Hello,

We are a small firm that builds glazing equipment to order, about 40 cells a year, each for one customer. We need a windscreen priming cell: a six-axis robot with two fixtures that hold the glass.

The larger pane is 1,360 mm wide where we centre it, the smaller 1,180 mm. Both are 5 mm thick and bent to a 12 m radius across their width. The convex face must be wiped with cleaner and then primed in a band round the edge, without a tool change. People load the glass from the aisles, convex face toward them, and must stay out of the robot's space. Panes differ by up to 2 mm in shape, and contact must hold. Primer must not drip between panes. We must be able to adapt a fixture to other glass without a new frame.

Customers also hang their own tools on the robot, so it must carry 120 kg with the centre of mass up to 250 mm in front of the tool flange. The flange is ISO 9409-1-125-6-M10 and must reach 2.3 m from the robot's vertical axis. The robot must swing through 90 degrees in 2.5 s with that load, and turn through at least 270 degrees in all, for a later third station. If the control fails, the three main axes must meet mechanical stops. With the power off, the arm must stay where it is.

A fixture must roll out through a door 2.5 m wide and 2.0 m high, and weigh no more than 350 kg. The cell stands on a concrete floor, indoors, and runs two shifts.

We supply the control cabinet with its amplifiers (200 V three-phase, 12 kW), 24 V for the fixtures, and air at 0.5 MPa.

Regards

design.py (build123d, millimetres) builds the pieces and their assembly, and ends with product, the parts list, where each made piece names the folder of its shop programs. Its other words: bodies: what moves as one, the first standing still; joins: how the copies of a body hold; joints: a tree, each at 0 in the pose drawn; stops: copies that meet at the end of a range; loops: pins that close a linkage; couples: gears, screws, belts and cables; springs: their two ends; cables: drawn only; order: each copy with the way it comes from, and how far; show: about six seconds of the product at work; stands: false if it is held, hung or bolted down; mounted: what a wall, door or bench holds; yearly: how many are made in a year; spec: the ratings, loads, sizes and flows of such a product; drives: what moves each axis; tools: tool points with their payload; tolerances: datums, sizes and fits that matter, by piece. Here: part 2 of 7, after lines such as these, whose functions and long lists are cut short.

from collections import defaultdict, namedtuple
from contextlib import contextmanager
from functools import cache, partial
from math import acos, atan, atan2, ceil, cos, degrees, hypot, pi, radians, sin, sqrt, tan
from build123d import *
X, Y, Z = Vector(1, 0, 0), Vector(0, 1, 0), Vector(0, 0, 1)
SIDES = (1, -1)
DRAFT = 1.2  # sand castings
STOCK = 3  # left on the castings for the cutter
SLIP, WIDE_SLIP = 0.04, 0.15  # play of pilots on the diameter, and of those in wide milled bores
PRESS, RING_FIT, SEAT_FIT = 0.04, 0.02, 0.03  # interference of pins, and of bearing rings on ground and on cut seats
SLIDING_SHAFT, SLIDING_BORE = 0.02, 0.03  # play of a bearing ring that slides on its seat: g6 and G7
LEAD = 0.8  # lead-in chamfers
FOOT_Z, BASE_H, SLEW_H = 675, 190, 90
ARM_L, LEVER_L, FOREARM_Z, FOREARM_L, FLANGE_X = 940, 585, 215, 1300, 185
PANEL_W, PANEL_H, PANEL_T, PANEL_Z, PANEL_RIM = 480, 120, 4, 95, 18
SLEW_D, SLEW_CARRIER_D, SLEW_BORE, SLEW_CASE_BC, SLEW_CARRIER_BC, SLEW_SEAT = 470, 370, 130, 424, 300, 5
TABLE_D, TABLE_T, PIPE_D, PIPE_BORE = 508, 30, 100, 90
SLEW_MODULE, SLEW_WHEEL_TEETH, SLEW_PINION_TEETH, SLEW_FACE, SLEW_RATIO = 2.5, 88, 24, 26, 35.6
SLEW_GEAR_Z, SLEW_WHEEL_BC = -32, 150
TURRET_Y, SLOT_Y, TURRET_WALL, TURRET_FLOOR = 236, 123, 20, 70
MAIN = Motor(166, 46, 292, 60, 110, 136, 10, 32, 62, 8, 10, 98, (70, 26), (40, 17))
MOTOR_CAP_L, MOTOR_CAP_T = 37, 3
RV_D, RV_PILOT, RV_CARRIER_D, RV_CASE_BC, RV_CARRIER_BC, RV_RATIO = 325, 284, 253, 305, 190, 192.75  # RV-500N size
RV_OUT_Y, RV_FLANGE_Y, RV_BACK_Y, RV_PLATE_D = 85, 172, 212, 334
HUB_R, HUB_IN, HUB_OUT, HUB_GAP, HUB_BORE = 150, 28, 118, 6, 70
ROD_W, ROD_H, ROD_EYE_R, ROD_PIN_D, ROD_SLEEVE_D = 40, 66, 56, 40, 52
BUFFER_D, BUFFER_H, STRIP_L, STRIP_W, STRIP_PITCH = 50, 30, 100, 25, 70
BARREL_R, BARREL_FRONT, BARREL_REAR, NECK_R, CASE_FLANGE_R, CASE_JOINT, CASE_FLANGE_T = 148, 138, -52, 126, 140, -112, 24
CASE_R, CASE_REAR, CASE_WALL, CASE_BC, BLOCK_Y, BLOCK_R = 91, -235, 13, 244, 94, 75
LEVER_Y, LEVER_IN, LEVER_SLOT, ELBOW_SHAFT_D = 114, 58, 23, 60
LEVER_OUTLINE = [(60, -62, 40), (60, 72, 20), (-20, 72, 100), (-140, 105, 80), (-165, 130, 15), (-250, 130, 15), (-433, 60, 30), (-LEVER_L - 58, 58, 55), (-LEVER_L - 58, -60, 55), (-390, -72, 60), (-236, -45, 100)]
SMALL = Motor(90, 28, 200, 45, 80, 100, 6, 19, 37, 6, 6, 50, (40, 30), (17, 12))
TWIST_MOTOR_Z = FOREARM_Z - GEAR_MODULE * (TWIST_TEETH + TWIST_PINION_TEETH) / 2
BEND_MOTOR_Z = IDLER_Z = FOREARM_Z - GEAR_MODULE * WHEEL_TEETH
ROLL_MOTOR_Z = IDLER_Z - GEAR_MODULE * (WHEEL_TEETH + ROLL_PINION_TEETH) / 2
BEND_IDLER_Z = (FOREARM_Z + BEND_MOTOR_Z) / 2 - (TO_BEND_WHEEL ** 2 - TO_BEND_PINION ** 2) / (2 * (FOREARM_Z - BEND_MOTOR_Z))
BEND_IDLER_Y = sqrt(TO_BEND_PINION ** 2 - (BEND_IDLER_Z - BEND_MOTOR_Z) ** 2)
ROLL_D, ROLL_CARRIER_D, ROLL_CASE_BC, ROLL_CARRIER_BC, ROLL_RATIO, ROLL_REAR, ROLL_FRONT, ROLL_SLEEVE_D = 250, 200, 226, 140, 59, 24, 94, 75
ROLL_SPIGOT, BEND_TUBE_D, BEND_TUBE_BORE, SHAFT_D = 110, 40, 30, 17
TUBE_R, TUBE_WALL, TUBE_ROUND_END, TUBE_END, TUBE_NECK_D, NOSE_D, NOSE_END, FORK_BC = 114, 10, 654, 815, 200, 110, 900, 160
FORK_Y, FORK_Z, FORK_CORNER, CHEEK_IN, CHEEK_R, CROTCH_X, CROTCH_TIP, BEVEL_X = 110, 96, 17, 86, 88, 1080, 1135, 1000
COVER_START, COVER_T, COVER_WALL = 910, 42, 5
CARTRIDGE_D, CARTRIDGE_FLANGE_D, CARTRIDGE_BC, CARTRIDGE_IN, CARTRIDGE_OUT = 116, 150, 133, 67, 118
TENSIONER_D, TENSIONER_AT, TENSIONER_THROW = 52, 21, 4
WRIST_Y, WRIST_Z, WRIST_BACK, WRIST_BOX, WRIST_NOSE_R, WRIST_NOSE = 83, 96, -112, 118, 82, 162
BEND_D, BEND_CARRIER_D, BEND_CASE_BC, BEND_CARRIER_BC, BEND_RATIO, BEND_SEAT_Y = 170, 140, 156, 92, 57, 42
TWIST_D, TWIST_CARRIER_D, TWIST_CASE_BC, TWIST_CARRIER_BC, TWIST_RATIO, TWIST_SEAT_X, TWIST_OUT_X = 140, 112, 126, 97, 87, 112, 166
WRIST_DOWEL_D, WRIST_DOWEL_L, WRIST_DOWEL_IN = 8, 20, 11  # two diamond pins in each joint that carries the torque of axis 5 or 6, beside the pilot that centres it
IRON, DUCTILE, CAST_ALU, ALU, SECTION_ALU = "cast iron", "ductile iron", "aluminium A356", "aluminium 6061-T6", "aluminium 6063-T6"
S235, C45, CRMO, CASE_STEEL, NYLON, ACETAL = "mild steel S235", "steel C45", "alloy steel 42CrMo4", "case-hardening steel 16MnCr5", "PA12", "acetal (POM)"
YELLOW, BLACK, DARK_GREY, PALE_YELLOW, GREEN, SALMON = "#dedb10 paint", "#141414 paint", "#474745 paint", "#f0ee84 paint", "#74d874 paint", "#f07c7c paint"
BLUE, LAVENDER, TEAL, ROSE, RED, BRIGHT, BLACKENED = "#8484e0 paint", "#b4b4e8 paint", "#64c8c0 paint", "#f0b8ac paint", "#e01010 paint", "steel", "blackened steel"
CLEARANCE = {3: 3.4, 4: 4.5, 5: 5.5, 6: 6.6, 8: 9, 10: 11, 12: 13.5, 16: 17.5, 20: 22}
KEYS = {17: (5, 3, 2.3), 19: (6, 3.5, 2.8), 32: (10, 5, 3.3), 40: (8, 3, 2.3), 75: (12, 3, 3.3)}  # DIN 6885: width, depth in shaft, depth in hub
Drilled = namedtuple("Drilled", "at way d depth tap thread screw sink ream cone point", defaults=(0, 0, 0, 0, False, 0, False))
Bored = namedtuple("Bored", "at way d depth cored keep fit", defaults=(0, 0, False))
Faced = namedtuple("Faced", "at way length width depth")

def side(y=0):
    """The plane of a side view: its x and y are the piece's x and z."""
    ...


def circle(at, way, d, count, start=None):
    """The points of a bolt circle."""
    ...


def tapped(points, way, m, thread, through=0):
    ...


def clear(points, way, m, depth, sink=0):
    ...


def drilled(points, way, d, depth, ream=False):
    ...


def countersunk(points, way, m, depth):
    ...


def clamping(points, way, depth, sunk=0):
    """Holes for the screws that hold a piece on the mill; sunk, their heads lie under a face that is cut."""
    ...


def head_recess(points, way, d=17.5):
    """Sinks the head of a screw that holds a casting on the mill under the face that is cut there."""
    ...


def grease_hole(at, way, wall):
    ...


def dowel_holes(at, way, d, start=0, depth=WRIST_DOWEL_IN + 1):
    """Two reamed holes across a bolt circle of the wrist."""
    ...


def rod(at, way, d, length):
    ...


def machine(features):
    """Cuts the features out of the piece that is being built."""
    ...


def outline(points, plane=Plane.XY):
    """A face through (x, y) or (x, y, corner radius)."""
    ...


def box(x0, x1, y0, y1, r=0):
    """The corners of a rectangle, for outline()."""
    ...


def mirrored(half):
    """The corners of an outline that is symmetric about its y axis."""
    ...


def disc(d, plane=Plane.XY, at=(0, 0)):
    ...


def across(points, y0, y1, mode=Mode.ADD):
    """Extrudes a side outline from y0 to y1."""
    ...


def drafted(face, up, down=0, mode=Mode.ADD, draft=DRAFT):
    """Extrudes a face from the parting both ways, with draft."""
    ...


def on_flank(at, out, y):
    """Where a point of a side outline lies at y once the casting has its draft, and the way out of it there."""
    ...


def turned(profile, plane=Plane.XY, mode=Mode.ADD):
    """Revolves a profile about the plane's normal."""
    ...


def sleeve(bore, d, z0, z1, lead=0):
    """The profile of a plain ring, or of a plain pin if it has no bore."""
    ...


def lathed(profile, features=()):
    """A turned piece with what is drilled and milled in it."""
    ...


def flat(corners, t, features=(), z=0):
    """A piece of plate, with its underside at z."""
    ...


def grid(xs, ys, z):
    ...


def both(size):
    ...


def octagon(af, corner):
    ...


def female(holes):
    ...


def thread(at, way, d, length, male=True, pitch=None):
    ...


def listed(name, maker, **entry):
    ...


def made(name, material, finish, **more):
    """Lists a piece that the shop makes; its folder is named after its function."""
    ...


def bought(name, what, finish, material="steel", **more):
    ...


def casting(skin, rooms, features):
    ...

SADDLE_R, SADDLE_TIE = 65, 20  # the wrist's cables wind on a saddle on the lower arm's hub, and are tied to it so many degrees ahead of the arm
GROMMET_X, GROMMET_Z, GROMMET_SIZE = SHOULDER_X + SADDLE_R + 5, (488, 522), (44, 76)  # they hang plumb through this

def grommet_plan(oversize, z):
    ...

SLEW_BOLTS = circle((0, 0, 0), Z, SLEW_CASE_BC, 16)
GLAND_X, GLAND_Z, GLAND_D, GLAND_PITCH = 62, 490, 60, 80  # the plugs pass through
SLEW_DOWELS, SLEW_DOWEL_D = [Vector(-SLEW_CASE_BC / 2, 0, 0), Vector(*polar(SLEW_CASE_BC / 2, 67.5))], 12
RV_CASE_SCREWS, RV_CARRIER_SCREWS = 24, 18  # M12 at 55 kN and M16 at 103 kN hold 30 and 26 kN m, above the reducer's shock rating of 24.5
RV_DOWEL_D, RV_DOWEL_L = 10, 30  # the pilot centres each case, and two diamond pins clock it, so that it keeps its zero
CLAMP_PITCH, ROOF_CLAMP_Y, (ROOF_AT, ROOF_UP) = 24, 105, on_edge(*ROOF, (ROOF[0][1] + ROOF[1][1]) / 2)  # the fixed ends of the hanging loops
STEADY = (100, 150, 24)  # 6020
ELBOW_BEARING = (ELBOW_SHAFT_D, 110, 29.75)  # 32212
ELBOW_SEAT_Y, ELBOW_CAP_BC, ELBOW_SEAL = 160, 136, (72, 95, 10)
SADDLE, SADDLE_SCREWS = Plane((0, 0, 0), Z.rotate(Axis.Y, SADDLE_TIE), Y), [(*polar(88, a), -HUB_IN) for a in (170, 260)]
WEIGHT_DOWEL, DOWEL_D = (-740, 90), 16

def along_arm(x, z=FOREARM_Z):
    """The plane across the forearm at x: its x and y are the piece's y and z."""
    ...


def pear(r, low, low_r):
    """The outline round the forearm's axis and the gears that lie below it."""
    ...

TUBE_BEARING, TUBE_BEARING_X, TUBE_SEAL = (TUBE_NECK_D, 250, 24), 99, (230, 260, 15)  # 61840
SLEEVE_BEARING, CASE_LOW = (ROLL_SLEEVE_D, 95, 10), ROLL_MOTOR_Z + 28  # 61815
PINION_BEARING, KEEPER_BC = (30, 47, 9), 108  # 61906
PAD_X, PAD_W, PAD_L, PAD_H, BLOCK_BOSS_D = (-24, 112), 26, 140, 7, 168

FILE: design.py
@cache
def housing_skin():
    front, joint = BARREL_FRONT + STOCK, CASE_JOINT - STOCK
    with BuildPart() as skin:
        turned([(0, joint), (CASE_FLANGE_R, joint), (CASE_FLANGE_R, CASE_JOINT + CASE_FLANGE_T), (NECK_R, CASE_JOINT + CASE_FLANGE_T + 2), (NECK_R, BARREL_REAR - 2),
                (BARREL_R, BARREL_REAR), (BARREL_R, front - 12), (BARREL_R + 3, front - 10), (BARREL_R + 3, front), (0, front)], along_arm(0))
        block = [(joint - 5, FOREARM_Z - 60), (joint - 5, CASE_LOW - CASE_R), (BLOCK_R, CASE_LOW - CASE_R, 60), (BLOCK_R + 25, FOREARM_Z - 60)]
        drafted(outline(block, side()), BLOCK_Y - STOCK, BLOCK_Y - STOCK)
        drafted(disc(BLOCK_BOSS_D, side()), BLOCK_Y + STOCK, BLOCK_Y + STOCK)
        split(bisect_by=along_arm(joint))
        for x in PAD_X:
            with BuildPart():
                drafted(outline(box(x - PAD_W / 2, x + PAD_W / 2, FOREARM_Z + 118, FOREARM_Z + BARREL_R + PAD_H), side()), PAD_L / 2 + 1, PAD_L / 2 + 1)
                with BuildSketch(Plane((x, 0, FOREARM_Z), Y, Z)):
                    SlotOverall(PAD_L, PAD_W + 1)
                extrude(amount=2 * BARREL_R, mode=Mode.INTERSECT)
            for s in SIDES:
                with BuildSketch(Plane((x, s * 120, FOREARM_Z), Z, Y * s)):
                    SlotOverall(PAD_L * 0.8, PAD_W)
                extrude(amount=BARREL_R + PAD_H - 120, taper=DRAFT)
    return skin.part


@cache
def housing_rooms():
    small, hollow, wall = SLEEVE_BEARING[1] / 2 - 4, 96, ROLL_REAR + STOCK
    with BuildPart() as room:
        turned([(0, CASE_JOINT - 5), (small, CASE_JOINT - 5), (small, CASE_JOINT + 22), (hollow, CASE_JOINT + 22, 8), (hollow, wall), (ROLL_D / 2 - STOCK, wall), (ROLL_D / 2 - STOCK, BARREL_FRONT + 5), (0, BARREL_FRONT + 5)], along_arm(0))
    with BuildPart() as pocket:
        across([(-78, -100), (-78, 84, 12), (20, 84, 12), (34, 68, 12), (68, 68, 12), (52, -100)], 32 - BLOCK_Y, BLOCK_Y - 32)
        add(rod((0, -BLOCK_Y - 5, 0), Y, ELBOW_SHAFT_D - 2 * STOCK, 2 * BLOCK_Y + 10))
    return [room.part, pocket.part]


CASE_SCREWS = [*[polar(CASE_BC / 2, a) for a in (0, 45, 90, 135, 180)], *[(s * 72, ROLL_MOTOR_Z - FOREARM_Z + 4) for s in SIDES]]
LEVER_SCREWS, LEVER_DOWELS = [(36, 48), (-32, 55), (-70, 2), (-36, -38)], [(2, 56), (-60, 34), (-64, -31), (38, -38)]  # the dowels alone bear the peak torque of axis 3
CASE_DOWELS, CASE_DOWEL_D = [polar(129, a) for a in (12, 168)], 8  # a round dowel and a diamond pin
IDLER_BC, CLAMP_X, CLAMP_Y = 48, -95, 34
CLAMP_SEATS = [(Vector(CLAMP_X, s * CLAMP_Y, CASE_LOW - CASE_R + CLAMP_Y * tan(radians(DRAFT))), (-Z).rotate(Axis.X, s * DRAFT)) for s in SIDES]
IDLER_PIN_D, ELBOW_BORE = 25, ELBOW_SHAFT_D + RING_FIT + SLIP
ROLL_CASE_HOLES = clear(circle((CASE_JOINT, 0, FOREARM_Z), X, ROLL_CASE_BC, 8), X, 10, ROLL_REAR - CASE_JOINT, sink=16)
CONE_D, CONE_W, CONE_SINK = 68, 12, 16  # a pair of locking cones in each land clamps the elbow shaft without play
HOUSING_GREASE = [grease_hole(Vector(x, 0, FOREARM_Z) + out * r, -out, r - 96) for x, r, out in ((-70, NECK_R, -Y), (10, BARREL_R, (Z - Y).normalized()))]  # in and out
PAD_HOLES = [h for x in PAD_X for s in SIDES for at, out in (on_flank(Vector(x, 0, FOREARM_Z + BARREL_R + PAD_H), Z, s * 56), *((Vector(x, s * (BARREL_R + PAD_H), FOREARM_Z + z), Y * s) for z in both(42)))
             for h in tapped([at], -out, 10, 15)]  # for the user's equipment
HOUSING_CUTS = [
    Faced((BARREL_FRONT + STOCK, 0, FOREARM_Z), -X, 310, 310, STOCK),
    Bored((BARREL_FRONT, 0, FOREARM_Z), -X, TUBE_SEAL[1], TUBE_SEAL[2], cored=ROLL_D - 2 * STOCK, fit=True),
    Bored((BARREL_FRONT - TUBE_SEAL[2], 0, FOREARM_Z), -X, ROLL_D - SEAT_FIT, BARREL_FRONT - TUBE_SEAL[2] - ROLL_REAR, cored=192, fit=True),
    Faced((CASE_JOINT - STOCK, 0, 130), X, 290, 460, STOCK),
    Bored((CASE_JOINT, 0, FOREARM_Z), X, SLEEVE_BEARING[1] + SLIDING_BORE, SLEEVE_BEARING[2], cored=SLEEVE_BEARING[1] - 8, fit=True), *ROLL_CASE_HOLES,
    *tapped([(CASE_JOINT, y, FOREARM_Z + z) for y, z in CASE_SCREWS], X, 8, 18), *tapped(circle((CASE_JOINT, 0, FOREARM_Z), X, KEEPER_BC, 4), X, 5, 12),
    Bored((CASE_JOINT, 0, ROLL_MOTOR_Z), X, PINION_BEARING[1] - SEAT_FIT, PINION_BEARING[2], fit=True), Bored((CASE_JOINT + PINION_BEARING[2], 0, ROLL_MOTOR_Z), X, PINION_BEARING[1] - 5, 2),
    *drilled([(CASE_JOINT, 0, IDLER_Z)], X, IDLER_PIN_D, 24, ream=True), *tapped(circle((CASE_JOINT, 0, IDLER_Z), X, IDLER_BC, 4), X, 6, 14),
    *drilled([(CASE_JOINT, y, FOREARM_Z + z) for y, z in CASE_DOWELS], X, CASE_DOWEL_D, 14, ream=True),
    *[cut for s in SIDES for cut in (
        Bored((0, s * (BLOCK_Y + STOCK), 0), -Y * s, BLOCK_BOSS_D + 2, STOCK, cored=ELBOW_SHAFT_D - 2 * STOCK),
        Bored((0, s * BLOCK_Y, 0), -Y * s, CONE_D, CONE_SINK, cored=ELBOW_SHAFT_D - 2 * STOCK, fit=True),
        Bored((0, s * (BLOCK_Y - CONE_SINK), 0), -Y * s, ELBOW_BORE, 33 - CONE_SINK, cored=ELBOW_SHAFT_D - 2 * STOCK),
        *tapped([(x, s * BLOCK_Y, z) for x, z in LEVER_SCREWS], -Y * s, 12, 0, through=33),
        *drilled([(x, s * BLOCK_Y, z) for x, z in LEVER_DOWELS], -Y * s, DOWEL_D, 22, ream=True))],
    *HOUSING_GREASE, *PAD_HOLES, *[h for at, out in CLAMP_SEATS for h in tapped([at], -out, 6, 13)],
]
HOUSING_CLAMPS = [h for s in SIDES for h in clamping([(x, s * BLOCK_Y, z) for x, z in ((-96, -62), (-96, 30), (78, 62))], -Y * s, BLOCK_Y + 1)]
SEAT_RECESSES = head_recess([h.at + h.way * h.depth for h in ROLL_CASE_HOLES[::2]], -X)


@made("Elbow housing", CAST_ALU, YELLOW)
def make_elbow_housing():
    return casting(housing_skin(), housing_rooms(), [*HOUSING_CUTS, *HOUSING_CLAMPS, *SEAT_RECESSES])


@cache
def gear_case_skin():
    joint, low = CASE_JOINT + STOCK, ROLL_MOTOR_Z - FOREARM_Z
    with BuildPart() as skin:
        drafted(-(along_arm(joint) * pear(CASE_FLANGE_R, CASE_LOW, CASE_R)), CASE_FLANGE_T + STOCK)
        drafted(-(along_arm(joint) * pear(CASE_R - 0.5, IDLER_Z, CASE_R - 0.5)), joint - CASE_REAR + STOCK)
        drafted(-outline(box(-50, 50, low - 50, low + 50, 12), along_arm(joint)), joint - CASE_REAR + STOCK)
    return skin.part


STUD_D, STUD_PAD_H, STUD_SINK = 32, 10, 3  # the stud of the bend idler stands on a pad
STUD_SEAT = Vector(CASE_REAR + CASE_WALL + STUD_PAD_H - STUD_SINK, BEND_IDLER_Y, BEND_IDLER_Z)


@cache
def gear_case_rooms():
    with BuildPart() as room:
        for z, d in ((FOREARM_Z, 158), ((FOREARM_Z + IDLER_Z) / 2, 150), (IDLER_Z, 158), (ROLL_MOTOR_Z, 64)):
            drafted(-disc(d, along_arm(CASE_JOINT + STOCK, z)), CASE_JOINT + STOCK - CASE_REAR - CASE_WALL, draft=1.5)
        drafted(disc(STUD_D + 9, along_arm(CASE_REAR + CASE_WALL, BEND_IDLER_Z), (BEND_IDLER_Y, 0)), STUD_PAD_H, mode=Mode.SUBTRACT)
    return [room.part]


MOTOR_SEATS = (TWIST_MOTOR_Z, BEND_MOTOR_Z, ROLL_MOTOR_Z)
CASE_HOLES = clear([(CASE_JOINT - CASE_FLANGE_T, y, FOREARM_Z + z) for y, z in CASE_SCREWS], X, 8, CASE_FLANGE_T, sink=9)
GREASE_X, DRAIN_WAY, PINION_WAY_D = CASE_REAR + 26, (-Z).rotate(Axis.X, 38), 54
CASE_GREASE = [grease_hole(Vector(GREASE_X, 0, z) + out * (CASE_R - 2), -out, CASE_WALL) for z, out in ((BEND_MOTOR_Z, DRAIN_WAY), (FOREARM_Z, -Y))]


def motor_thread(p):
    """Through the rear wall, and through the stud's pad where that lies behind it."""
    wall = CASE_WALL + 1 + STUD_PAD_H * (hypot(p.Y - BEND_IDLER_Y, p.Z - BEND_IDLER_Z) < STUD_D)
    return tapped([p], X, 6, wall, wall * (p.Z > ROLL_MOTOR_Z))


GEAR_CASE_CUTS = [
    Faced((CASE_JOINT + STOCK, 0, 130), -X, 290, 460, STOCK), Bored(STUD_SEAT + X * STUD_SINK, -X, STUD_D, STUD_SINK), Faced((CASE_REAR - STOCK, 0, 115), X, 190, 400, STOCK),
    *drilled([(CASE_JOINT, y, FOREARM_Z + z) for y, z in CASE_DOWELS], -X, CASE_DOWEL_D, 14, ream=True), *CASE_GREASE,
    *tapped([(CASE_REAR, BEND_IDLER_Y, BEND_IDLER_Z)], X, 10, 0, through=STUD_SEAT.X - CASE_REAR),
    *[cut for z in MOTOR_SEATS for cut in (
        Bored((CASE_REAR, 0, z), X, SMALL.pilot, 4, fit=True), Bored((CASE_REAR + 4, 0, z), X, PINION_WAY_D - 2 * (z != BEND_MOTOR_Z), CASE_WALL - 3),
        *[h for p in circle((CASE_REAR, 0, z), X, SMALL.bc, 4) for h in motor_thread(p)])],
]


@made("Gear case", CAST_ALU, YELLOW)
def make_gear_case():
    return casting(gear_case_skin(), gear_case_rooms(), [*GEAR_CASE_CUTS, *CASE_HOLES])


ROD_BEARING = (ROD_PIN_D, 80, 30.2)  # 3208
LEVER_POCKET = [(-268, -30, 12), (-268, 102, 12), (-430, 40, 30), (-522, 38, 12), (-522, -44, 12), (-390, -52, 60)]


@cache
def lever_skin(s):
    """The lever on side s: thin beside the gear case, deep beside the motors, and with a boss at the rod's eye."""
    inward = lambda face: face if s > 0 else -face
    with BuildPart() as skin:
        drafted(inward(outline(LEVER_OUTLINE, side(s * LEVER_Y))), LEVER_Y - LEVER_IN)
        extrude(outline([(100, 0), (100, s * (BLOCK_Y - STOCK)), (-78, s * (BLOCK_Y - STOCK)), (-81, s * BLOCK_Y), (CASE_REAR - 4, s * BLOCK_Y), (CASE_REAR - 12, 0)]), 200, both=True, mode=Mode.SUBTRACT)
        drafted(-inward(outline(LEVER_POCKET, side(s * (LEVER_IN - 1)))), BLOCK_Y + 3 - LEVER_IN, mode=Mode.SUBTRACT, draft=3)
        drafted(inward(disc(104, side(s * (LEVER_IN + 5)), (-LEVER_L, 0))), LEVER_IN + 5 - LEVER_SLOT)
        drafted(inward(disc(52, side(s * (LEVER_SLOT + 2)), (-LEVER_L, 0))), LEVER_SLOT + 2 + STOCK - ROD_BEARING[2] / 2)
    return skin.part


def lever_rooms(s):
    return [rod((-LEVER_L, s * LEVER_Y, 0), -Y * s, ROD_PIN_D - 2 * STOCK, LEVER_Y - LEVER_SLOT - 8)]


def lever_holes(s):
    return countersunk([(x, s * LEVER_Y, z) for x, z in LEVER_SCREWS], -Y * s, 12, LEVER_Y - BLOCK_Y)


def lever_cuts(s):
    eye = ROD_BEARING[2] / 2
    return [Faced((-LEVER_L, s * (eye - STOCK), 0), Y * s, 56, 56, STOCK), Bored((-10, s * (BLOCK_Y - STOCK), 5), Y * s, 224, STOCK),
            Bored((-LEVER_L, s * eye, 0), Y * s, ROD_PIN_D, LEVER_Y - eye + 0.5, fit=True),
            Bored((0, s * BLOCK_Y, 0), Y * s, ELBOW_SEAL[0] + SLIP, LEVER_Y - BLOCK_Y + 0.5, fit=True), *lever_holes(s),
            *drilled([(x, s * LEVER_Y, z) for x, z in LEVER_DOWELS], -Y * s, DOWEL_D, LEVER_Y - BLOCK_Y, ream=True)]


@made("Left lever", DUCTILE, YELLOW)
def make_left_lever():
    return casting(lever_skin(1), lever_rooms(1), lever_cuts(1))


@made("Right lever", DUCTILE, YELLOW)
def make_right_lever():
    return casting(lever_skin(-1), lever_rooms(-1), lever_cuts(-1))


FORK_CROWN = (FORK_Y - FORK_CORNER) * tan(radians(DRAFT))


def fork_section(x, inset=0):
    y, z, c = FORK_Y - inset, FORK_Z - inset, FORK_CORNER
    return outline(mirrored([(0, -z - FORK_CROWN), (y - c, -z), (y, c - z), (y, z - c), (y - c, z), (0, z + FORK_CROWN)]), along_arm(x, 0))


def flare(x0, x1, inset):
    """Round at x0 and square at x1."""
    square = fork_section(x1, inset)
    on_tube = lambda p: Vector(x0, 0, 0) + Vector(0, p.Y, p.Z).normalized() * (TUBE_R - inset)
    arcs = [Edge.make_three_point_arc(on_tube(e @ 0), on_tube(e @ 0.5), on_tube(e @ 1)) for e in square.outer_wire().order_edges()]
    return Solid.make_loft([Wire(arcs), square.outer_wire()], True)


TUBE_SHOULDER, FORK_WALL, FORK_ROOM, NOSE_BEARING = TUBE_BEARING_X + TUBE_BEARING[2], 30, 80, (BEND_TUBE_D, 68, 15)  # 6008
TRACK_BORE, TRACK_L = 225, BARREL_FRONT + 7 - TUBE_SHOULDER  # the sleeve on which the seal runs


@cache
def forearm_skin():
    with BuildPart() as skin:
        turned([(0, ROLL_FRONT - STOCK), (TUBE_NECK_D / 2 + STOCK, ROLL_FRONT - STOCK), (TUBE_NECK_D / 2 + STOCK, TUBE_SHOULDER - STOCK), (TRACK_BORE / 2 + STOCK, TUBE_SHOULDER - STOCK),
                (TRACK_BORE / 2 + STOCK, BARREL_FRONT + 4), (TUBE_R, BARREL_FRONT + 6), (TUBE_R, TUBE_ROUND_END), (0, TUBE_ROUND_END)], along_arm(0, 0))
        add(flare(TUBE_ROUND_END, TUBE_END, 0))
        extrude(fork_section(TUBE_END), STOCK, dir=X)
        add(rod((TUBE_END, 0, 0), X, NOSE_D + 2 * STOCK, NOSE_END + STOCK - TUBE_END))
    return skin.part


@cache
def forearm_rooms():
    inner, neck, nose = TUBE_R - TUBE_WALL, ROLL_SPIGOT / 2 - STOCK, NOSE_BEARING[1] / 2 - 4
    with BuildPart() as room:
        turned([(0, ROLL_FRONT - 5), (neck, ROLL_FRONT - 5), (neck, ROLL_FRONT + 34), (inner - 20, ROLL_FRONT + 34, 6), (inner, ROLL_FRONT + 70), (inner, TUBE_ROUND_END), (inner - 18, TUBE_END - 50),
                (inner - 22, TUBE_END - 32, 6), (nose, TUBE_END - 32), (nose, NOSE_END + 5), (0, NOSE_END + 5)], along_arm(0, 0))
    return [room.part]


FORK_BOLTS = [polar(FORK_BC / 2, a + b) for a in (45, 135, 225, 315) for b in (-15, 15)]
ROOT_THREADS = tapped(circle((ROLL_FRONT, 0, 0), X, ROLL_CARRIER_BC, 12), X, 10, 0, through=34)

FOREARM_CUTS = [
    Faced((ROLL_FRONT - STOCK, 0, 0), X, 210, 210, STOCK),
    Bored((ROLL_FRONT, 0, 0), X, 270, TUBE_SHOULDER - ROLL_FRONT, keep=TUBE_NECK_D + SEAT_FIT, fit=True),
    Bored((TUBE_SHOULDER, 0, 0), X, 280, TRACK_L, keep=TRACK_BORE + 2 * PRESS, fit=True),
    Bored((ROLL_FRONT, 0, 0), X, ROLL_SPIGOT, 35, cored=ROLL_SPIGOT - 2 * STOCK, fit=True), *ROOT_THREADS,
    Faced((NOSE_END + STOCK, 0, 0), -X, 120, 120, STOCK),
    Bored((NOSE_END, 0, 0), -X, 294, NOSE_END - TUBE_END, keep=NOSE_D - WIDE_SLIP, fit=True),
    Bored((NOSE_END, 0, 0), -X, NOSE_BEARING[1] - SEAT_FIT, NOSE_BEARING[2], cored=NOSE_BEARING[1] - 8, fit=True), *tapped([(TUBE_END, y, z) for y, z in FORK_BOLTS], -X, 10, 23),
]
FOREARM_CLAMPS = clamping([(TUBE_END + STOCK, h.at.Y, h.at.Z) for h in ROOT_THREADS[::2]], -X, 36, sunk=10)


@made("Forearm", CAST_ALU, YELLOW)
def make_forearm():
    return casting(forearm_skin(), forearm_rooms(), [*FOREARM_CUTS, *FOREARM_CLAMPS])


def cheek_outline(inset=0, start=COVER_START):
    r, end = CHEEK_R - inset, FOREARM_L + CHEEK_R - inset
    return [(start + inset, -r, 14 - inset), (end, -r, r - 2), (end, r, r - 2), (start + inset, r, 14 - inset)]


@cache
def fork_skin():
    with BuildPart() as skin:
        extrude(fork_section(TUBE_END - STOCK), CROTCH_X - TUBE_END + STOCK, dir=X)
        drafted(outline(cheek_outline(-2), side()), FORK_Y + STOCK, FORK_Y + STOCK)
    return skin.part


@cache
def fork_rooms():
    with BuildPart() as room:
        across(box(CROTCH_X, FOREARM_L + 100, -120, 120), -CHEEK_IN, CHEEK_IN)
        extrude(outline(box(-FORK_ROOM, FORK_ROOM, -FORK_ROOM, FORK_ROOM, 12), along_arm(TUBE_END + FORK_WALL, 0)), CROTCH_X - TUBE_END, dir=X)
        add(rod((TUBE_END - 5, 0, 0), X, NOSE_D - 2 * STOCK, FORK_WALL + 6))
        add([rod((x, -FORK_Y - 5, 0), Y, CARTRIDGE_D - 2 * STOCK, 2 * FORK_Y + 10) for x in (BEVEL_X, FOREARM_L)])
    return [room.part]


COVER_SCREWS = [(x, z * (CHEEK_R - 13)) for x in (1100, 1210) for z in SIDES]
CROTCH_SCREWS = [(y, z) for y in (-60, 0, 60) for z in both(FORK_Z - 6)]
FORK_HOLES = clear([(TUBE_END + FORK_WALL, y, z) for y, z in FORK_BOLTS], -X, 10, FORK_WALL)
BELT_X, BEND_PLATE_SCREWS = (BEVEL_X + FOREARM_L) / 2, 12  # these carry the torque of axis 5
FORK_DOWELS = dowel_holes((FOREARM_L, -FORK_Y, 0), Y, CARTRIDGE_BC, 15, WRIST_DOWEL_IN + 2)
FORK_GREASE = [grease_hole((x, 0, -FORK_Z - FORK_CROWN), Z, FORK_Z + 2 - FORK_ROOM) for x in (880, 1050)]  # in and out
COVER_THREADS = [h for s in SIDES for h in tapped([(x, s * FORK_Y, z) for x, z in COVER_SCREWS], -Y * s, 6, 0, through=FORK_Y - CHEEK_IN)]
FORK_RECESSES = [recess for h in COVER_THREADS for recess in head_recess([h.at], h.way)]
FORK_CUTS = [
    *[cut for s in SIDES for cut in (
        Faced((1148, s * (FORK_Y + STOCK), 0), -Y * s, 490, 190, STOCK),
        *[Bored((x, s * FORK_Y, 0), -Y * s, CARTRIDGE_D, 31, cored=CARTRIDGE_D - 2 * STOCK, fit=True) for x in (BEVEL_X, FOREARM_L)],
        *tapped([p for x in (BEVEL_X, FOREARM_L) for p in circle((x, s * FORK_Y, 0), Y, CARTRIDGE_BC, BEND_PLATE_SCREWS if (x, s) == (FOREARM_L, -1) else 6, 0)], -Y * s, 6, 14),
        *tapped([(BELT_X + TENSIONER_THROW, s * FORK_Y, -s * TENSIONER_AT)], -Y * s, 10, 0, through=FORK_Y - CHEEK_IN))], *COVER_THREADS,
    Faced((TUBE_END - STOCK, 0, 0), X, 226, 202, STOCK), Bored((TUBE_END, 0, 0), X, NOSE_D, FORK_WALL + 1, cored=NOSE_D - 2 * STOCK, fit=True),
]
FORK_JIG = [*[h._replace(at=h.at - X * FORK_WALL, way=X) for h in FORK_HOLES], *tapped([(CROTCH_X, y, z) for y, z in CROTCH_SCREWS], -X, 5, 15), *FORK_DOWELS, *FORK_GREASE]


@made("Wrist fork", CAST_ALU, YELLOW)
def make_wrist_fork():
    return casting(fork_skin(), fork_rooms(), [*FORK_CUTS, *FORK_JIG, *FORK_RECESSES])


@cache
def cover_skin():
    """The cheek cover, with its joint face at y = 0."""
    with BuildPart() as skin:
        drafted(-outline(cheek_outline(), side(-STOCK)), COVER_T + STOCK)
        fillet(skin.faces().sort_by(Axis.Y)[-1].edges(), 9)
    return skin.part


@cache
def cover_rooms():
    with BuildPart() as room:
        drafted(-outline(cheek_outline(COVER_WALL + 1), side(-STOCK)), COVER_T + STOCK - COVER_WALL, draft=2)
        fillet(room.faces().sort_by(Axis.Y)[-1].edges(), 4)
        for x, z in COVER_SCREWS:
            drafted(disc(28, side(COVER_T), (x, z)), COVER_T + STOCK + 1, mode=Mode.SUBTRACT, draft=2)
    return [room.part]


COVER_HOLES = clear([(x, COVER_T, z) for x, z in COVER_SCREWS], -Y, 6, COVER_T, sink=9)
PLUG_HOLE = tapped([(FOREARM_L, COVER_T, 0)], -Y, 10, 0, through=COVER_WALL)
COVER_CUTS, COVER_RECESSES = [Faced((1148, -STOCK, 0), Y, 490, 190, STOCK), *PLUG_HOLE], head_recess([(x, 0, z) for x, z in COVER_SCREWS], Y)


@made("Cheek cover", CAST_ALU, YELLOW)
def make_cheek_cover():
    return casting(cover_skin(), cover_rooms(), [*COVER_CUTS, *COVER_HOLES, *COVER_RECESSES])


WRIST_BEARING, WRIST_CORE_D, NOSE_CORE_D = (70, 100, 16), 130, 64  # 61914


@cache
def wrist_skin():
    with BuildPart() as skin:
        drafted(outline([(WRIST_BOX, -WRIST_Z, 8), (WRIST_BOX, WRIST_Z, 8), (-WRIST_Z, WRIST_Z, WRIST_Z - 3), (-WRIST_Z, -WRIST_Z, WRIST_Z - 3)], side()), WRIST_Y, WRIST_Y)
        drafted(outline(box(WRIST_BACK, 0, -72, 72, 14), side()), WRIST_Y - 2, 35)
        add(rod((WRIST_BOX - 10, 0, 0), X, 2 * WRIST_NOSE_R, WRIST_NOSE + STOCK + 10 - WRIST_BOX))
        with BuildPart():
            drafted(outline(box(-10, 105, -WRIST_Z - 4, WRIST_Z + 4), side()), 45, 45)
            extrude(outline([(102, 0), (100, 8), (-3, 40), (-5, 0), (-3, -40), (100, -8)]), 110, both=True, mode=Mode.INTERSECT)
    return skin.part


@cache
def wrist_rooms():
    with BuildPart() as room:
        add(rod((0, -WRIST_Y - 1, 0), Y, BEND_D - 2 * STOCK, WRIST_Y - BEND_SEAT_Y - STOCK + 1))
        add(rod((0, -WRIST_Y, 0), Y, WRIST_CORE_D, WRIST_Y))
        add(rod((0, 0, 0), Y, WRIST_BEARING[1] - 10, WRIST_Y + 1))
        across(box(-72, 90, -76, 76, 30), -22, 60)
        add(rod((0, 0, 0), X, NOSE_CORE_D, WRIST_NOSE))
        add(rod((TWIST_SEAT_X + STOCK, 0, 0), X, TWIST_D - 2 * STOCK, 60))
    return [room.part]


BEND_CASE_DOWELS, TWIST_CASE_DOWELS = dowel_holes((0, -BEND_SEAT_Y, 0), Y, BEND_CASE_BC), dowel_holes((TWIST_SEAT_X, 0, 0), -X, TWIST_CASE_BC, 90)
WRIST_GREASE = [grease_hole((WRIST_BACK, 0, 0), X, -72 - WRIST_BACK), grease_hole((45, 0, -WRIST_Z - 4), Z, WRIST_Z - 72)]  # in and out
QUILL_D, QUILL_FLANGE_D, QUILL_BC, QUILL_SEAT, QUILL_PILOT_L = 70, 98, 84, TWIST_SEAT_X - 6, 16  # carries the input shaft of axis 6
QUILL_THREADS = tapped(circle((QUILL_SEAT, 0, 0), X, QUILL_BC, 4), -X, 5, 11.5)
WRIST_CUTS = [
    Bored((0, -WRIST_Y, 0), Y, BEND_D, WRIST_Y - BEND_SEAT_Y, cored=WRIST_CORE_D, fit=True), *tapped(circle((0, -BEND_SEAT_Y, 0), Y, BEND_CASE_BC, 12), Y, 6, 13),
    Bored((0, WRIST_Y, 0), -Y, WRIST_BEARING[1] - SEAT_FIT, WRIST_BEARING[2], cored=WRIST_BEARING[1] - 10, fit=True),
    Faced((WRIST_NOSE + STOCK, 0, 0), -X, 170, 170, STOCK), Bored((WRIST_NOSE, 0, 0), -X, TWIST_D, WRIST_NOSE - TWIST_SEAT_X, cored=NOSE_CORE_D, fit=True),
    Bored((TWIST_SEAT_X, 0, 0), -X, QUILL_FLANGE_D + 2, TWIST_SEAT_X - QUILL_SEAT, cored=NOSE_CORE_D), Bored((QUILL_SEAT, 0, 0), -X, QUILL_D, QUILL_PILOT_L + 1, cored=NOSE_CORE_D, fit=True),
    *tapped(circle((TWIST_SEAT_X, 0, 0), X, TWIST_CASE_BC, 8), -X, 6, 14), *BEND_CASE_DOWELS, *TWIST_CASE_DOWELS, *WRIST_GREASE,
]
WRIST_CLAMPS = clamping([(WRIST_BOX - 15, -WRIST_Y, z) for z in both(WRIST_Z - 14)], Y, 2 * WRIST_Y)


@made("Wrist body", CAST_ALU, BLACK)
def make_wrist_body():
    return casting(wrist_skin(), wrist_rooms(), [*WRIST_CUTS, *QUILL_THREADS, *WRIST_CLAMPS])


# Standard parts

HEADS = {3: (5.5, 2.5), 4: (7, 3), 5: (8.5, 4), 6: (10, 5), 8: (13, 6), 10: (16, 8), 12: (18, 10), 16: (24, 14), 20: (30, 17)}  # ISO 4762: head and socket
CAP, BUTTON, FLAT_HEAD, GRUB = "ISO4762", "ISO7380", "ISO10642", "ISO4026"
SCREW_NAMES = {CAP: "Screw", BUTTON: "Button screw", FLAT_HEAD: "Countersunk screw", GRUB: "Set screw"}


def make_screw(kind, m, length):
    r, (head, socket), dome = m / 2, HEADS[m], {3: 5.7, 4: 7.6, 5: 9.5, 6: 10.5, 8: 14, 10: 17.5}.get(m, 0) / 2
    top = {CAP: [(r, 0), (head / 2, 0), (head / 2, m, 0.08 * m), (0, m)], BUTTON: [(r, 0), (dome, 0), (dome, 0.1 * m), (0.45 * m, 0.55 * m), (0, 0.55 * m)],
           FLAT_HEAD: [(r, -0.62 * m), (1.12 * m, 0), (0, 0)], GRUB: [(r, 0), (0, 0)]}[kind]
    with BuildPart() as piece:
        turned([(0, -length), (r, -length, min(0.6, 0.12 * m)), *top])
        with BuildSketch(Plane.XY.offset(top[-1][1])):
            RegularPolygon((socket if kind == CAP else 0.5 * m) / 2, 6, major_radius=False)
        extrude(amount=-0.45 * m, mode=Mode.SUBTRACT)
    return piece.part


def screw(m, length, kind=CAP):
    return listed(f"{SCREW_NAMES[kind]} M{m}x{length}", partial(make_screw, kind, m, length), bought=f"{kind} M{m}x{length}" + " 12.9" * (kind == CAP), finish=BLACKENED)


TIE_BOLT = listed("Tie bolt M10x300", partial(make_screw, CAP, 10, 300), bought="socket head screw DIN 912 M10 x 300, 12.9", material="steel", finish=BLACKENED, threads=thread((0, 0, -300), Z, 10, 45))
WEIGHT_BOLT = listed("Tie bolt M16x400", partial(make_screw, CAP, 16, 400), bought="socket head screw DIN 912 M16 x 400, 10.9", material="steel", finish=BLACKENED, threads=thread((0, 0, -400), Z, 16, 57))
THIN_NUTS = {8: (13, 4), 10: (16, 5)}  # ISO 4035: across flats, and height


def make_lock_nut(m):
    with BuildPart() as piece:
        with BuildSketch():
            RegularPolygon(THIN_NUTS[m][0] / 2, 6, major_radius=False)
            Circle(m / 2, mode=Mode.SUBTRACT)
        extrude(amount=THIN_NUTS[m][1])
    return piece.part


def lock_nut(m):
    return listed(f"Lock nut M{m}", partial(make_lock_nut, m), bought=f"ISO4035 M{m}")


def plain_ring(name, what, bore, d, t):
    return listed(name, partial(lathed, sleeve(bore, d, 0, t)), bought=f"{what} {bore:g} x {d:g} x {t:g}", material="steel", finish=BRIGHT)


def hard_dowel(d, length):
    return listed(f"Hardened dowel {d}x{length}", partial(lathed, sleeve(0, d + 0.015, 0, length, d / 10)), bought=f"hardened dowel pin {d} m6 x {length}, to ISO 8734", material="steel", finish=BRIGHT)


DIAMOND_ACROSS, DIAMOND_ALONG = 0.35, 0.9  # half diagonals of the rhombus that a diamond pin's head is ground to, in diameters
DIAMOND_PRESS = 0.02  # a p6 shank, which is tight in any H7 hole


def make_diamond_pin(d, length, shank):
    """The head stands on XY, and the shank hangs below it. The head bears on two lands along Y, and is relieved along X."""
    r, head, lead = (d - SLIP / 2) / 2, length - shank, d / 10
    with BuildPart() as piece:
        turned([(0, -shank), ((d + DIAMOND_PRESS) / 2, -shank, lead), ((d + DIAMOND_PRESS) / 2, 0), (r, 0), (r, head, lead), (0, head)])
        with BuildSketch():
            Circle(d)
            Polygon((DIAMOND_ACROSS * d, 0), (0, DIAMOND_ALONG * d), (-DIAMOND_ACROSS * d, 0), (0, -DIAMOND_ALONG * d), mode=Mode.SUBTRACT)
        extrude(amount=head, mode=Mode.SUBTRACT)
    return piece.part


def diamond_pin(d, length, shank):
    return listed(f"Diamond pin {d}x{length}", partial(make_diamond_pin, d, length, shank), material="steel", finish=BRIGHT,
                  bought=f"hardened diamond locating pin {d} x {length}: round shank p6 x {shank}, relieved head f7")


def dowel(d, length):
    return listed(f"Dowel {d}x{length}", partial(lathed, sleeve(0, d, 0, length, d / 10)), bought=f"ISO2338 {d}x{length}")


def key_height(d):
    return round(KEYS[d][1] + KEYS[d][2] - 0.3)


def make_key(d, length):
    """A key as it lies in the seat of a shaft along z."""
    with BuildPart() as piece:
        with BuildSketch(Plane((d / 2 - KEYS[d][1], 0, 0), Z, X)):
            SlotOverall(length, KEYS[d][0])
        extrude(amount=key_height(d))
    return piece.part


def key(d, length):
    size = f"{KEYS[d][0]}x{key_height(d)}x{length}"
    return listed(f"Key {size}", partial(make_key, d, length), bought=f"parallel key DIN {'6885-3' if d >= BEND_TUBE_D else '6885'} A {size}", material="steel", finish=BRIGHT)


BEARINGS = {"6003": (17, 35, 10), "6903": (17, 30, 7), "6005": (25, 47, 12), "6205": (25, 52, 15), "61906": PINION_BEARING, "6020": STEADY, "32212": ELBOW_BEARING, "3208": ROD_BEARING, "61840": TUBE_BEARING,
            "61815": SLEEVE_BEARING, "61908": (BEND_TUBE_D, 62, 12), "6008": NOSE_BEARING, "61914": WRIST_BEARING}


def bearing(code):
    """The inner ring, and the outer ring with the balls and shields between them."""
    d, outside, width = BEARINGS[code]
    listed_size = code in ("6003", "6005", "6205")
    kind = "tapered roller bearing {}" if code == "32212" else "sealed double-row ball bearing {}-2RS C3" if code == "3208" else "sealed ball bearing {} C3"
    what = f"BEARING {code}" if listed_size else f"{kind.format(code)}, {d} x {outside} x {width}"
    race, rim, set_back = (d + 0.32 * (outside - d)) / 2, (outside - 0.28 * (outside - d)) / 2, 1
    track = lambda gap: [(race + 4 * gap, 0.3 * width + gap), (race - 1 + gap, 0.3 * width + gap), (race - 1 + gap, 0.7 * width - gap), (race + 4 * gap, 0.7 * width - gap)]
    shielded = [(rim, width), (rim, width - set_back), (race + 0.2, width - set_back), *track(0.05)[::-1], (race + 0.2, set_back), (rim, set_back), (rim, 0)]
    rings = {"inner": [(d / 2, 0), (race, 0), *([] if listed_size else track(0)), (race, width), (d / 2, width)],
             "outer": [(outside / 2, 0, 0.3), (outside / 2, width, 0.3), *([(race + 0.2, width), (race + 0.2, 0)] if listed_size else shielded)]}
    return [listed(f"Bearing {code} {ring} ring", partial(lathed, profile), bought=what, **({} if listed_size else {"material": "steel", "finish": BRIGHT})) for ring, profile in rings.items()]


def seal(shaft, d, width):
    """A radial lip seal with its back on z = 0."""
    a, b = shaft / 2, d / 2
    profile = [(b, 0), (b, width), (b - 2, width), (b - 2, 2), (a + 4, 2), (a + 3, width - 2), (a, width - 2), (a, width - 3), (a + 1.5, 0)]
    return listed(f"Seal {shaft:g}x{d}", partial(lathed, profile), bought=f"radial shaft seal {shaft:g} x {d} x {width}, NBR", material="rubber NBR", finish="black rubber")


@bought("Cover plug", "screw plug M10 with collar and hexagon socket", BLACKENED, threads=thread((0, 0, 0), -Z, 10, 6))
def make_cover_plug():
    return make_screw(BUTTON, 10, 6)


@bought("Grease plug", "flush screw plug M10 with sealing coat", BLACKENED, threads=thread((0, 0, 0), -Z, 10, 10))
def make_grease_plug():
    return make_screw(GRUB, 10, 10)


@bought("Stop buffer", "polyurethane buffer 50 x 30 with M8 stud", "black plastic", "TPU", threads=thread((0, 0, 0), -Z, 8, 10))
@bought("Glass buffer", "polyurethane buffer 50 x 30 with M8 stud", "#c8c8c4 plastic", "TPU", threads=thread((0, 0, 0), -Z, 8, 10))
def make_buffer():
    return lathed([(0, -10), (4, -10), (4, 0), (BUFFER_D / 2, 0), (BUFFER_D / 2, BUFFER_H, 4), (0, BUFFER_H)])


STRIP_FLOOR = 6


def strip_holes(height):
    return clear(grid(both(STRIP_PITCH / 2), [0], height), -Z, 6, height, sink=height - STRIP_FLOOR)


def buffer_strip(height):
    shape = partial(flat, box(-STRIP_L / 2, STRIP_L / 2, -STRIP_W / 2, STRIP_W / 2, 4), height, strip_holes(height))
    return listed(f"Buffer strip {height}", shape, bought=f"polyurethane buffer strip {STRIP_L} x {STRIP_W} x {height} with steel inserts", material="TPU", finish="black plastic")


@bought("Wear sleeve", f"hardened and ground seal sleeve {TRACK_BORE} x {TUBE_SEAL[0]} x {TRACK_L}", BRIGHT)
def make_wear_sleeve():
    return lathed([(TRACK_BORE / 2, 0), (TUBE_SEAL[0] / 2, 0, 1.5), (TUBE_SEAL[0] / 2, TRACK_L), (TRACK_BORE / 2, TRACK_L)])


# Servo motors: the flange face lies on z = 0 and the shaft points to +z

MAIN_MOTOR = "AC servo motor 200 V, 30 N m at 27 A (4.8 kW at 1500 rpm), 75 N m at 68 A, up to 3000 rpm, with 90 V holding brake and absolute encoder"
WRIST_MOTOR = "AC servo motor 2.3 kW 200 V, 5.5 N m, 4000 rpm, with 90 V holding brake and absolute encoder"
PILOT_H, SMALL_FLANGE_T, TIE_SINK, SOCKET_H, CAP_SCREW_X = 4, 10, 10, 14, 62


def motor_sockets(m):
    """Where the power and the encoder socket stand, and which way they look."""
    if m is SMALL:
        return [Plane((s * 33, 0, -m.length), X, -Z) for s in SIDES]
    way = Vector(-1, -1, 0).normalized()
    return [Plane(way * (m.af - m.corner) / sqrt(2) + Z.cross(way) * aside + Z * (m.brake / 2 - m.length), Z, way) for aside in (11, -23)]


def motor_holes(m):
    if m is SMALL:
        return clear(circle((0, 0, -SMALL_FLANGE_T), Z, m.bc, 4), Z, m.screw, SMALL_FLANGE_T)
    return clear(circle((0, 0, -m.length), Z, m.bc, 4), Z, m.screw, m.length, sink=TIE_SINK)


def make_stator(m):
    """The frame and windings, with the bearings in its ends."""
    back, journal = m.brake - m.length, (m.shaft + m.shoulder) / 2 + 0.05
    with BuildPart() as piece:
        extrude(outline(octagon(m.af, m.corner)), back)
        if m is SMALL:
            extrude(outline(octagon(m.af, 5)), -SMALL_FLANGE_T)
        turned([(0, 0), (m.pilot / 2 - SLIP, 0), (m.pilot / 2 - SLIP, PILOT_H - 0.5, 0.5), (0, PILOT_H - 0.5)])
        turned([(0, back), (journal, back), (journal, back + 24), (m.core / 2 + 1, back + 24), (m.core / 2 + 1, -24), (journal, -24), (journal, PILOT_H), (0, PILOT_H)], mode=Mode.SUBTRACT)
        machine([*motor_holes(m), *(HOOD_SEATS if m is SMALL else [])])
    return piece.part


def shaft_end(m):
    return tapped([(0, 0, m.shaft_l)], -Z, m.end_thread, {6: 16, 10: 22}[m.end_thread])  # DIN 332-D


def make_rotor(m):
    back, journal, keyed = m.brake - m.length, (m.shaft + m.shoulder) / 2, m.shaft_l - m.shoulder
    with BuildPart() as piece:
        turned([(0, -m.length - 12), (6, -m.length - 12), (6, -m.length + 1), (journal, -m.length + 1), (journal, back + 24.1), (m.core / 2, back + 24.1), (m.core / 2, -24.1), (journal, -24.1),
                (journal, m.shoulder), (m.shaft / 2, m.shoulder), (m.shaft / 2, m.shaft_l, LEAD), (0, m.shaft_l)])
        with Locations((0, 0, m.shoulder + keyed / 2)):
            add(make_key(m.shaft, keyed - 10))
        machine(shaft_end(m))
    return piece.part


CAP_SEATS = tapped(grid(both(CAP_SCREW_X), [0], -MAIN.length), Z, 4, 10)
HOOD_SEATS = tapped([(0, SMALL.af / 2, z) for z in (-30, -135)], -Y, 5, 9)


def make_brake(m):
    with BuildPart() as piece:
        extrude(outline(octagon(m.af, m.corner), Plane.XY.offset(-m.length)), m.brake)
        add([rod(p.origin, p.z_dir, d, SOCKET_H) for p, d in zip(motor_sockets(m), m.plugs)])
        machine([Bored((0, 0, -m.length), Z, m.shaft + m.shoulder + 0.2, m.brake), *([*motor_holes(m), *CAP_SEATS] if m is MAIN else [])])
    return piece.part


def make_encoder(m):
    d, length = m.encoder
    return lathed([(6.1, -m.length), (d / 2, -m.length), (d / 2, -m.length - length, 2), (0, -m.length - length), (0, -m.length - 13), (6.1, -m.length - 13)])


PLUG_GAP, PLUG_L, PLUG_TAIL, PLUG_KNEE = 3, 36, 34, 28
PLUG_NAMES = {MAIN: ("Main plug", "Main encoder plug"), SMALL: ("Wrist plug", "Wrist encoder plug")}  # on each motor the two differ in size, so that neither fits the other's socket


def make_plug(d, tail):
    """A keyed circular plug on its socket; those of the main motors are angled, with a tail of that diameter."""
    r = d / 2
    with BuildPart() as piece:
        turned([(r, PLUG_GAP), (r + 2, PLUG_GAP), (r + 2, PLUG_GAP + 13), (r + 0.5, PLUG_GAP + 15), (r + 0.5, PLUG_GAP + PLUG_L, 2), (0, PLUG_GAP + PLUG_L), (0, SOCKET_H), (r, SOCKET_H)])
        if tail:
            add(rod((0, 0, PLUG_KNEE), X, tail, PLUG_TAIL))
    return piece.part


for size, m, what, grams in (("Main", MAIN, MAIN_MOTOR, (16500, 7000, 4200, 300)), ("Wrist", SMALL, WRIST_MOTOR, (3600, 1500, 1000, 150))):
    sockets = [t for p, d in zip(motor_sockets(m), m.plugs) for t in thread(p.origin, p.z_dir, d, SOCKET_H, pitch=1)]
    bought(f"{size} stator", what, BLACK, grams=grams[0], threads=female(HOOD_SEATS if m is SMALL else []))(partial(make_stator, m))
    bought(f"{size} rotor", what, BRIGHT, grams=grams[1], threads=female(shaft_end(m)))(partial(make_rotor, m))
    bought(f"{size} brake", what, BLACK, grams=grams[2], threads=sockets + female(CAP_SEATS if m is MAIN else []))(partial(make_brake, m))
    bought(f"{size} encoder", what, "red plastic", grams=grams[3])(partial(make_encoder, m))

for name, d, tail, grams, rating in (("Main plug", MAIN.plugs[0], 20, 200, "angled, 70 A"), ("Main encoder plug", MAIN.plugs[1], 13, 85, "angled, shielded"),
                                     ("Wrist plug", SMALL.plugs[0], 0, 85, "6 poles of 20 A 630 V"), ("Wrist encoder plug", SMALL.plugs[1], 0, 25, "A-coded, 8 poles, shielded")):
    bought(name, f"keyed circular plug M{d}, {rating}", "zinc steel", "zinc", grams=grams, threads=thread((0, 0, PLUG_GAP), Z, d, SOCKET_H - PLUG_GAP, False, 1))(partial(make_plug, d, tail))

CAP_HOLES = [Drilled(Vector(x, 0, -MOTOR_CAP_L), Z, CLEARANCE[4], MOTOR_CAP_L, screw=4, sink=MOTOR_CAP_L - 4) for x in both(CAP_SCREW_X)]


@made("Motor cap", NYLON, RED)
def make_motor_cap():
    with BuildPart() as piece:
        extrude(outline(octagon(MAIN.af, MAIN.corner)), -MOTOR_CAP_L)
        extrude(outline(octagon(MAIN.af - 2 * MOTOR_CAP_T, MAIN.corner - 2)), MOTOR_CAP_T - MOTOR_CAP_L, mode=Mode.SUBTRACT)
        add([rod(h.at, Z, 14, MOTOR_CAP_L) for h in CAP_HOLES])
        machine(CAP_HOLES)
    return piece.part


MAIN_POWER_D, WRIST_POWER_D, ENCODER_D, HOSE_D, LEAD_D, EARTH_D = 14, 9, 7, 6, 3, 5
CLAMP_LANES, CLAMP_H, LUG_T, LUG_L = (16, 26, 36), 14, 1, 24
GLAND_T, GLAND_LANES = 12, (-7, 11)
GLAND_HOLES = clear(grid([0], both(GLAND_PITCH / 2), GLAND_T), -Z, 5, GLAND_T)


@bought("Cable gland", f"split cable gland with flange, for a hole of {GLAND_D} and cables of {MAIN_POWER_D} and {ENCODER_D}", "black plastic", "PA6")
def make_cable_gland():
    ways = [h for x, d in zip(GLAND_LANES, (MAIN_POWER_D, ENCODER_D)) for h in drilled([(x, 0, 0)], Z, d, GLAND_T)]
    return flat(box(-GLAND_D / 2 - 4, GLAND_D / 2 + 4, -GLAND_PITCH / 2 - 8, GLAND_PITCH / 2 + 8, 20), GLAND_T, [*ways, *GLAND_HOLES])


ARM_LANES, ARM_CLAMP_H = (14, 28, 42), 24
ARM_CLAMP_THREADS = tapped(grid([0], both(CLAMP_PITCH / 2), 0), Z, 6, 18)


@bought("Arm clamp", "split cable clamp for six cables of 7 to 9, with rubber and threaded inserts", "black plastic", "PA6", threads=female(ARM_CLAMP_THREADS))
def make_arm_clamp():
    ways = [h for s, d in zip(SIDES, (WRIST_POWER_D, ENCODER_D)) for h in drilled([(s * x, -20, ARM_CLAMP_H - 9) for x in ARM_LANES], Y, d, 40)]
    return flat(box(-ARM_LANES[-1] - 10, ARM_LANES[-1] + 10, -20, 20, 3), ARM_CLAMP_H, [*ways, *ARM_CLAMP_THREADS])


@bought("Turret clamp", "split cable clamp for three cables of 7 to 9, with rubber and threaded inserts", "black plastic", "PA6", threads=female(ARM_CLAMP_THREADS))
def make_turret_clamp():
    ways = drilled([(x, -20, ARM_CLAMP_H - 9) for x in ARM_LANES], Y, WRIST_POWER_D, 40)
    return flat(box(-10, ARM_LANES[-1] + 10, -20, 20, 3), ARM_CLAMP_H, [*ways, *ARM_CLAMP_THREADS])


@bought("Harness grommet", "open edge grommet with round lips, 28 x 60 clear, NBR", "black rubber", "rubber NBR")
def make_harness_grommet():
    with BuildPart() as piece:
        extrude(grommet_plan(1.5, GROMMET_Z[0]), GROMMET_Z[1] - GROMMET_Z[0])
        extrude(grommet_plan(-8, GROMMET_Z[0]), GROMMET_Z[1] - GROMMET_Z[0], mode=Mode.SUBTRACT)
        fillet([edge for face in piece.faces().filter_by(Plane.XY) for edge in face.inner_wires()[0].edges()], 6)
    return piece.part


SADDLE_BORE_R, SADDLE_BED, SADDLE_FOOT_R, SADDLE_RIM_R, SADDLE_BOSS = STEADY[0] / 2 + 8.5, (-25.5, 24), 96, 78, 7
STRAP_W, STRAP_T, STRAP_SPAN = 7.6, 1.5, (SADDLE_BORE_R + 2, SADDLE_R + WRIST_POWER_D)
SADDLE_HOLES = clear([Vector(p) + Z * SADDLE_BOSS for p in SADDLE_SCREWS], -Z, 5, SADDLE_BOSS)


@made("Cable saddle", NYLON, "black plastic")
def make_cable_saddle():
    """A smooth drum over the hub's spigot, on which six cables lie side by side; the tie passes through its notch."""
    low, high = SADDLE_BED
    with BuildPart() as piece:
        turned([(SADDLE_BORE_R, -HUB_IN, 1), (SADDLE_FOOT_R, -HUB_IN), (SADDLE_FOOT_R, low), (SADDLE_R, low), (SADDLE_R, high), (SADDLE_RIM_R, high), (SADDLE_RIM_R, high + 2), (SADDLE_BORE_R, high + 2)])
        add([rod(p, Z, 14, SADDLE_BOSS) for p in SADDLE_SCREWS])
        with BuildPart(mode=Mode.SUBTRACT):
            across(box(SADDLE_BORE_R - 2, SADDLE_RIM_R + 2, -HUB_IN, HUB_IN), -STRAP_W / 2 - 0.5, STRAP_W / 2 + 0.5)
            across(box(*STRAP_SPAN, low, high), -STRAP_W, STRAP_W, Mode.SUBTRACT)
        machine(SADDLE_HOLES)
    return piece.part


@bought("Cable tie", f"cable tie {STRAP_W} x 200", "black plastic", "PA6", flexible=True)
def make_cable_tie():
    (inner, outer), (low, high) = STRAP_SPAN, SADDLE_BED
    with BuildPart() as piece:
        across(box(inner - STRAP_T, outer + STRAP_T, low - STRAP_T, high + STRAP_T, STRAP_T), -STRAP_W / 2, STRAP_W / 2)
        across(box(inner, outer, low, high), -STRAP_W, STRAP_W, Mode.SUBTRACT)
    return piece.part


@bought("Cable clamp", "cable clamp for three cables of 7 to 9, with rubber insert", "black plastic", "PA6")
def make_cable_clamp():
    ways = drilled([(-10, y, CLAMP_H / 2) for y in CLAMP_LANES], X, WRIST_POWER_D, 20)
    return flat(box(-10, 10, -9, CLAMP_LANES[-1] + 8, 2), CLAMP_H, [*ways, *clear([(0, 0, 0)], Z, 6, CLAMP_H)])


@bought("Lead grommet", f"cable grommet {LEAD_D} x 7, NBR", "black rubber", "rubber NBR")
def make_lead_grommet():
    return lathed([(LEAD_D / 2, -2), (5.5, -2), (5.5, 0), (3.8, 0), (3.8, PANEL_T), (LEAD_D / 2, PANEL_T)])


@bought("Earth lug", "toothed ring terminal M6 for 6 mm2", "zinc steel", "copper")
def make_earth_lug():
    with BuildPart() as piece:
        extrude(outline(box(-6, 6, -6, LUG_L, 4)), LUG_T)
        add(rod((0, LUG_L, 3.2), -Y, 6, 12))
        machine(clear([(0, 0, 0)], Z, 6, LUG_T))
    return piece.part


# Cycloidal reducers: case, carrier and input of each are one bought unit

SLEW_REDUCER = f"hollow-shaft cycloidal reducer, 320 size, {SLEW_RATIO}:1, 3136 N m"
SLEW_FOOT, SLEW_BACK, SLEW_SINK, SLEW_SPIGOT, SLEW_RIM = -SLEW_H - SLEW_SEAT, -58, 40, 120, SLEW_WHEEL_BC / 2 + 10
SLEW_CASE_HOLES = [*clear([p - Z * (SLEW_H - 3) for p in SLEW_BOLTS], Z, 12, SLEW_H, sink=SLEW_SINK), *drilled(SLEW_DOWELS, -Z, SLEW_DOWEL_D + SLIP, 15)]
SLEW_CARRIER_HOLES = tapped(circle((0, 0, SLEW_FOOT), Z, SLEW_CARRIER_BC, 12), Z, 16, 30)
SLEW_INPUT_HOLES = tapped(circle((0, 0, SLEW_GEAR_Z), Z, SLEW_WHEEL_BC, 6), -Z, 8, 0, through=SLEW_GEAR_Z - SLEW_BACK)

@bought("Slew reducer case", SLEW_REDUCER, BLACK, grams=40000)
def make_slew_reducer_case():
    bore, back = SLEW_CARRIER_D / 2 + 0.05, SLEW_BACK + 3
    return lathed([*sleeve(2 * bore, SLEW_D, 3 - SLEW_H, 0, LEAD), (bore, back + 5), (SLEW_RIM + 0.05, back + 5), (SLEW_RIM + 0.05, back), (bore, back)], SLEW_CASE_HOLES)


@bought("Slew reducer carrier", SLEW_REDUCER, BRIGHT, grams=36000, threads=female(SLEW_CARRIER_HOLES))
def make_slew_reducer_carrier():
    return lathed(sleeve(SLEW_BORE, SLEW_CARRIER_D - WIDE_SLIP, SLEW_FOOT, SLEW_BACK, LEAD), SLEW_CARRIER_HOLES)


@bought("Slew reducer input", SLEW_REDUCER, BRIGHT, grams=3500, threads=female(SLEW_INPUT_HOLES))
def make_slew_reducer_input():
    bore, journal, rim, spigot, low = PIPE_D / 2 + 2, SLEW_BORE / 2 - 0.05, SLEW_RIM, (SLEW_SPIGOT - SLIP) / 2, SLEW_FOOT + 15
    return lathed([(bore, low), (journal, low), (journal, SLEW_BACK + 0.1), (rim + 7, SLEW_BACK + 0.1), (rim + 7, SLEW_BACK + 2.9), (rim, SLEW_BACK + 2.9),
                   (rim, SLEW_GEAR_Z), (spigot, SLEW_GEAR_Z), (spigot, SLEW_GEAR_Z + 6, LEAD), (bore, SLEW_GEAR_Z + 6)], SLEW_INPUT_HOLES)


ARM_REDUCER = f"cycloidal reducer, 500 size, {RV_RATIO}:1, 4900 N m"
RV_INPUT_D, RV_INPUT_L, RV_CARRIER_BACK, RV_SEAT = 60, 86, RV_BACK_Y - 7, 143
RV_CARRIER_HOLES = clear(circle((0, 0, RV_CARRIER_BACK), Z, RV_CARRIER_BC, RV_CARRIER_SCREWS), -Z, 16, RV_CARRIER_BACK - RV_OUT_Y, sink=RV_CARRIER_BACK - RV_SEAT)


@bought("Arm reducer case", ARM_REDUCER, BLACK, grams=19000)
def make_arm_reducer_case():
    bore, pilot = RV_CARRIER_D / 2 + 0.05, (RV_PILOT - WIDE_SLIP) / 2
    return lathed([(bore, SLOT_Y + 2), (pilot, SLOT_Y + 2, LEAD), (pilot, RV_FLANGE_Y), (RV_D / 2, RV_FLANGE_Y), (RV_D / 2, RV_BACK_Y), (bore, RV_BACK_Y, LEAD)],
                  [*clear(circle((0, 0, RV_BACK_Y), Z, RV_CASE_BC, RV_CASE_SCREWS), -Z, 12, RV_BACK_Y - RV_FLANGE_Y),
                   *drilled(circle((0, 0, RV_FLANGE_Y), Z, RV_CASE_BC, 2, 0), Z, RV_DOWEL_D + SLIP, RV_DOWEL_L / 2 + 2)])
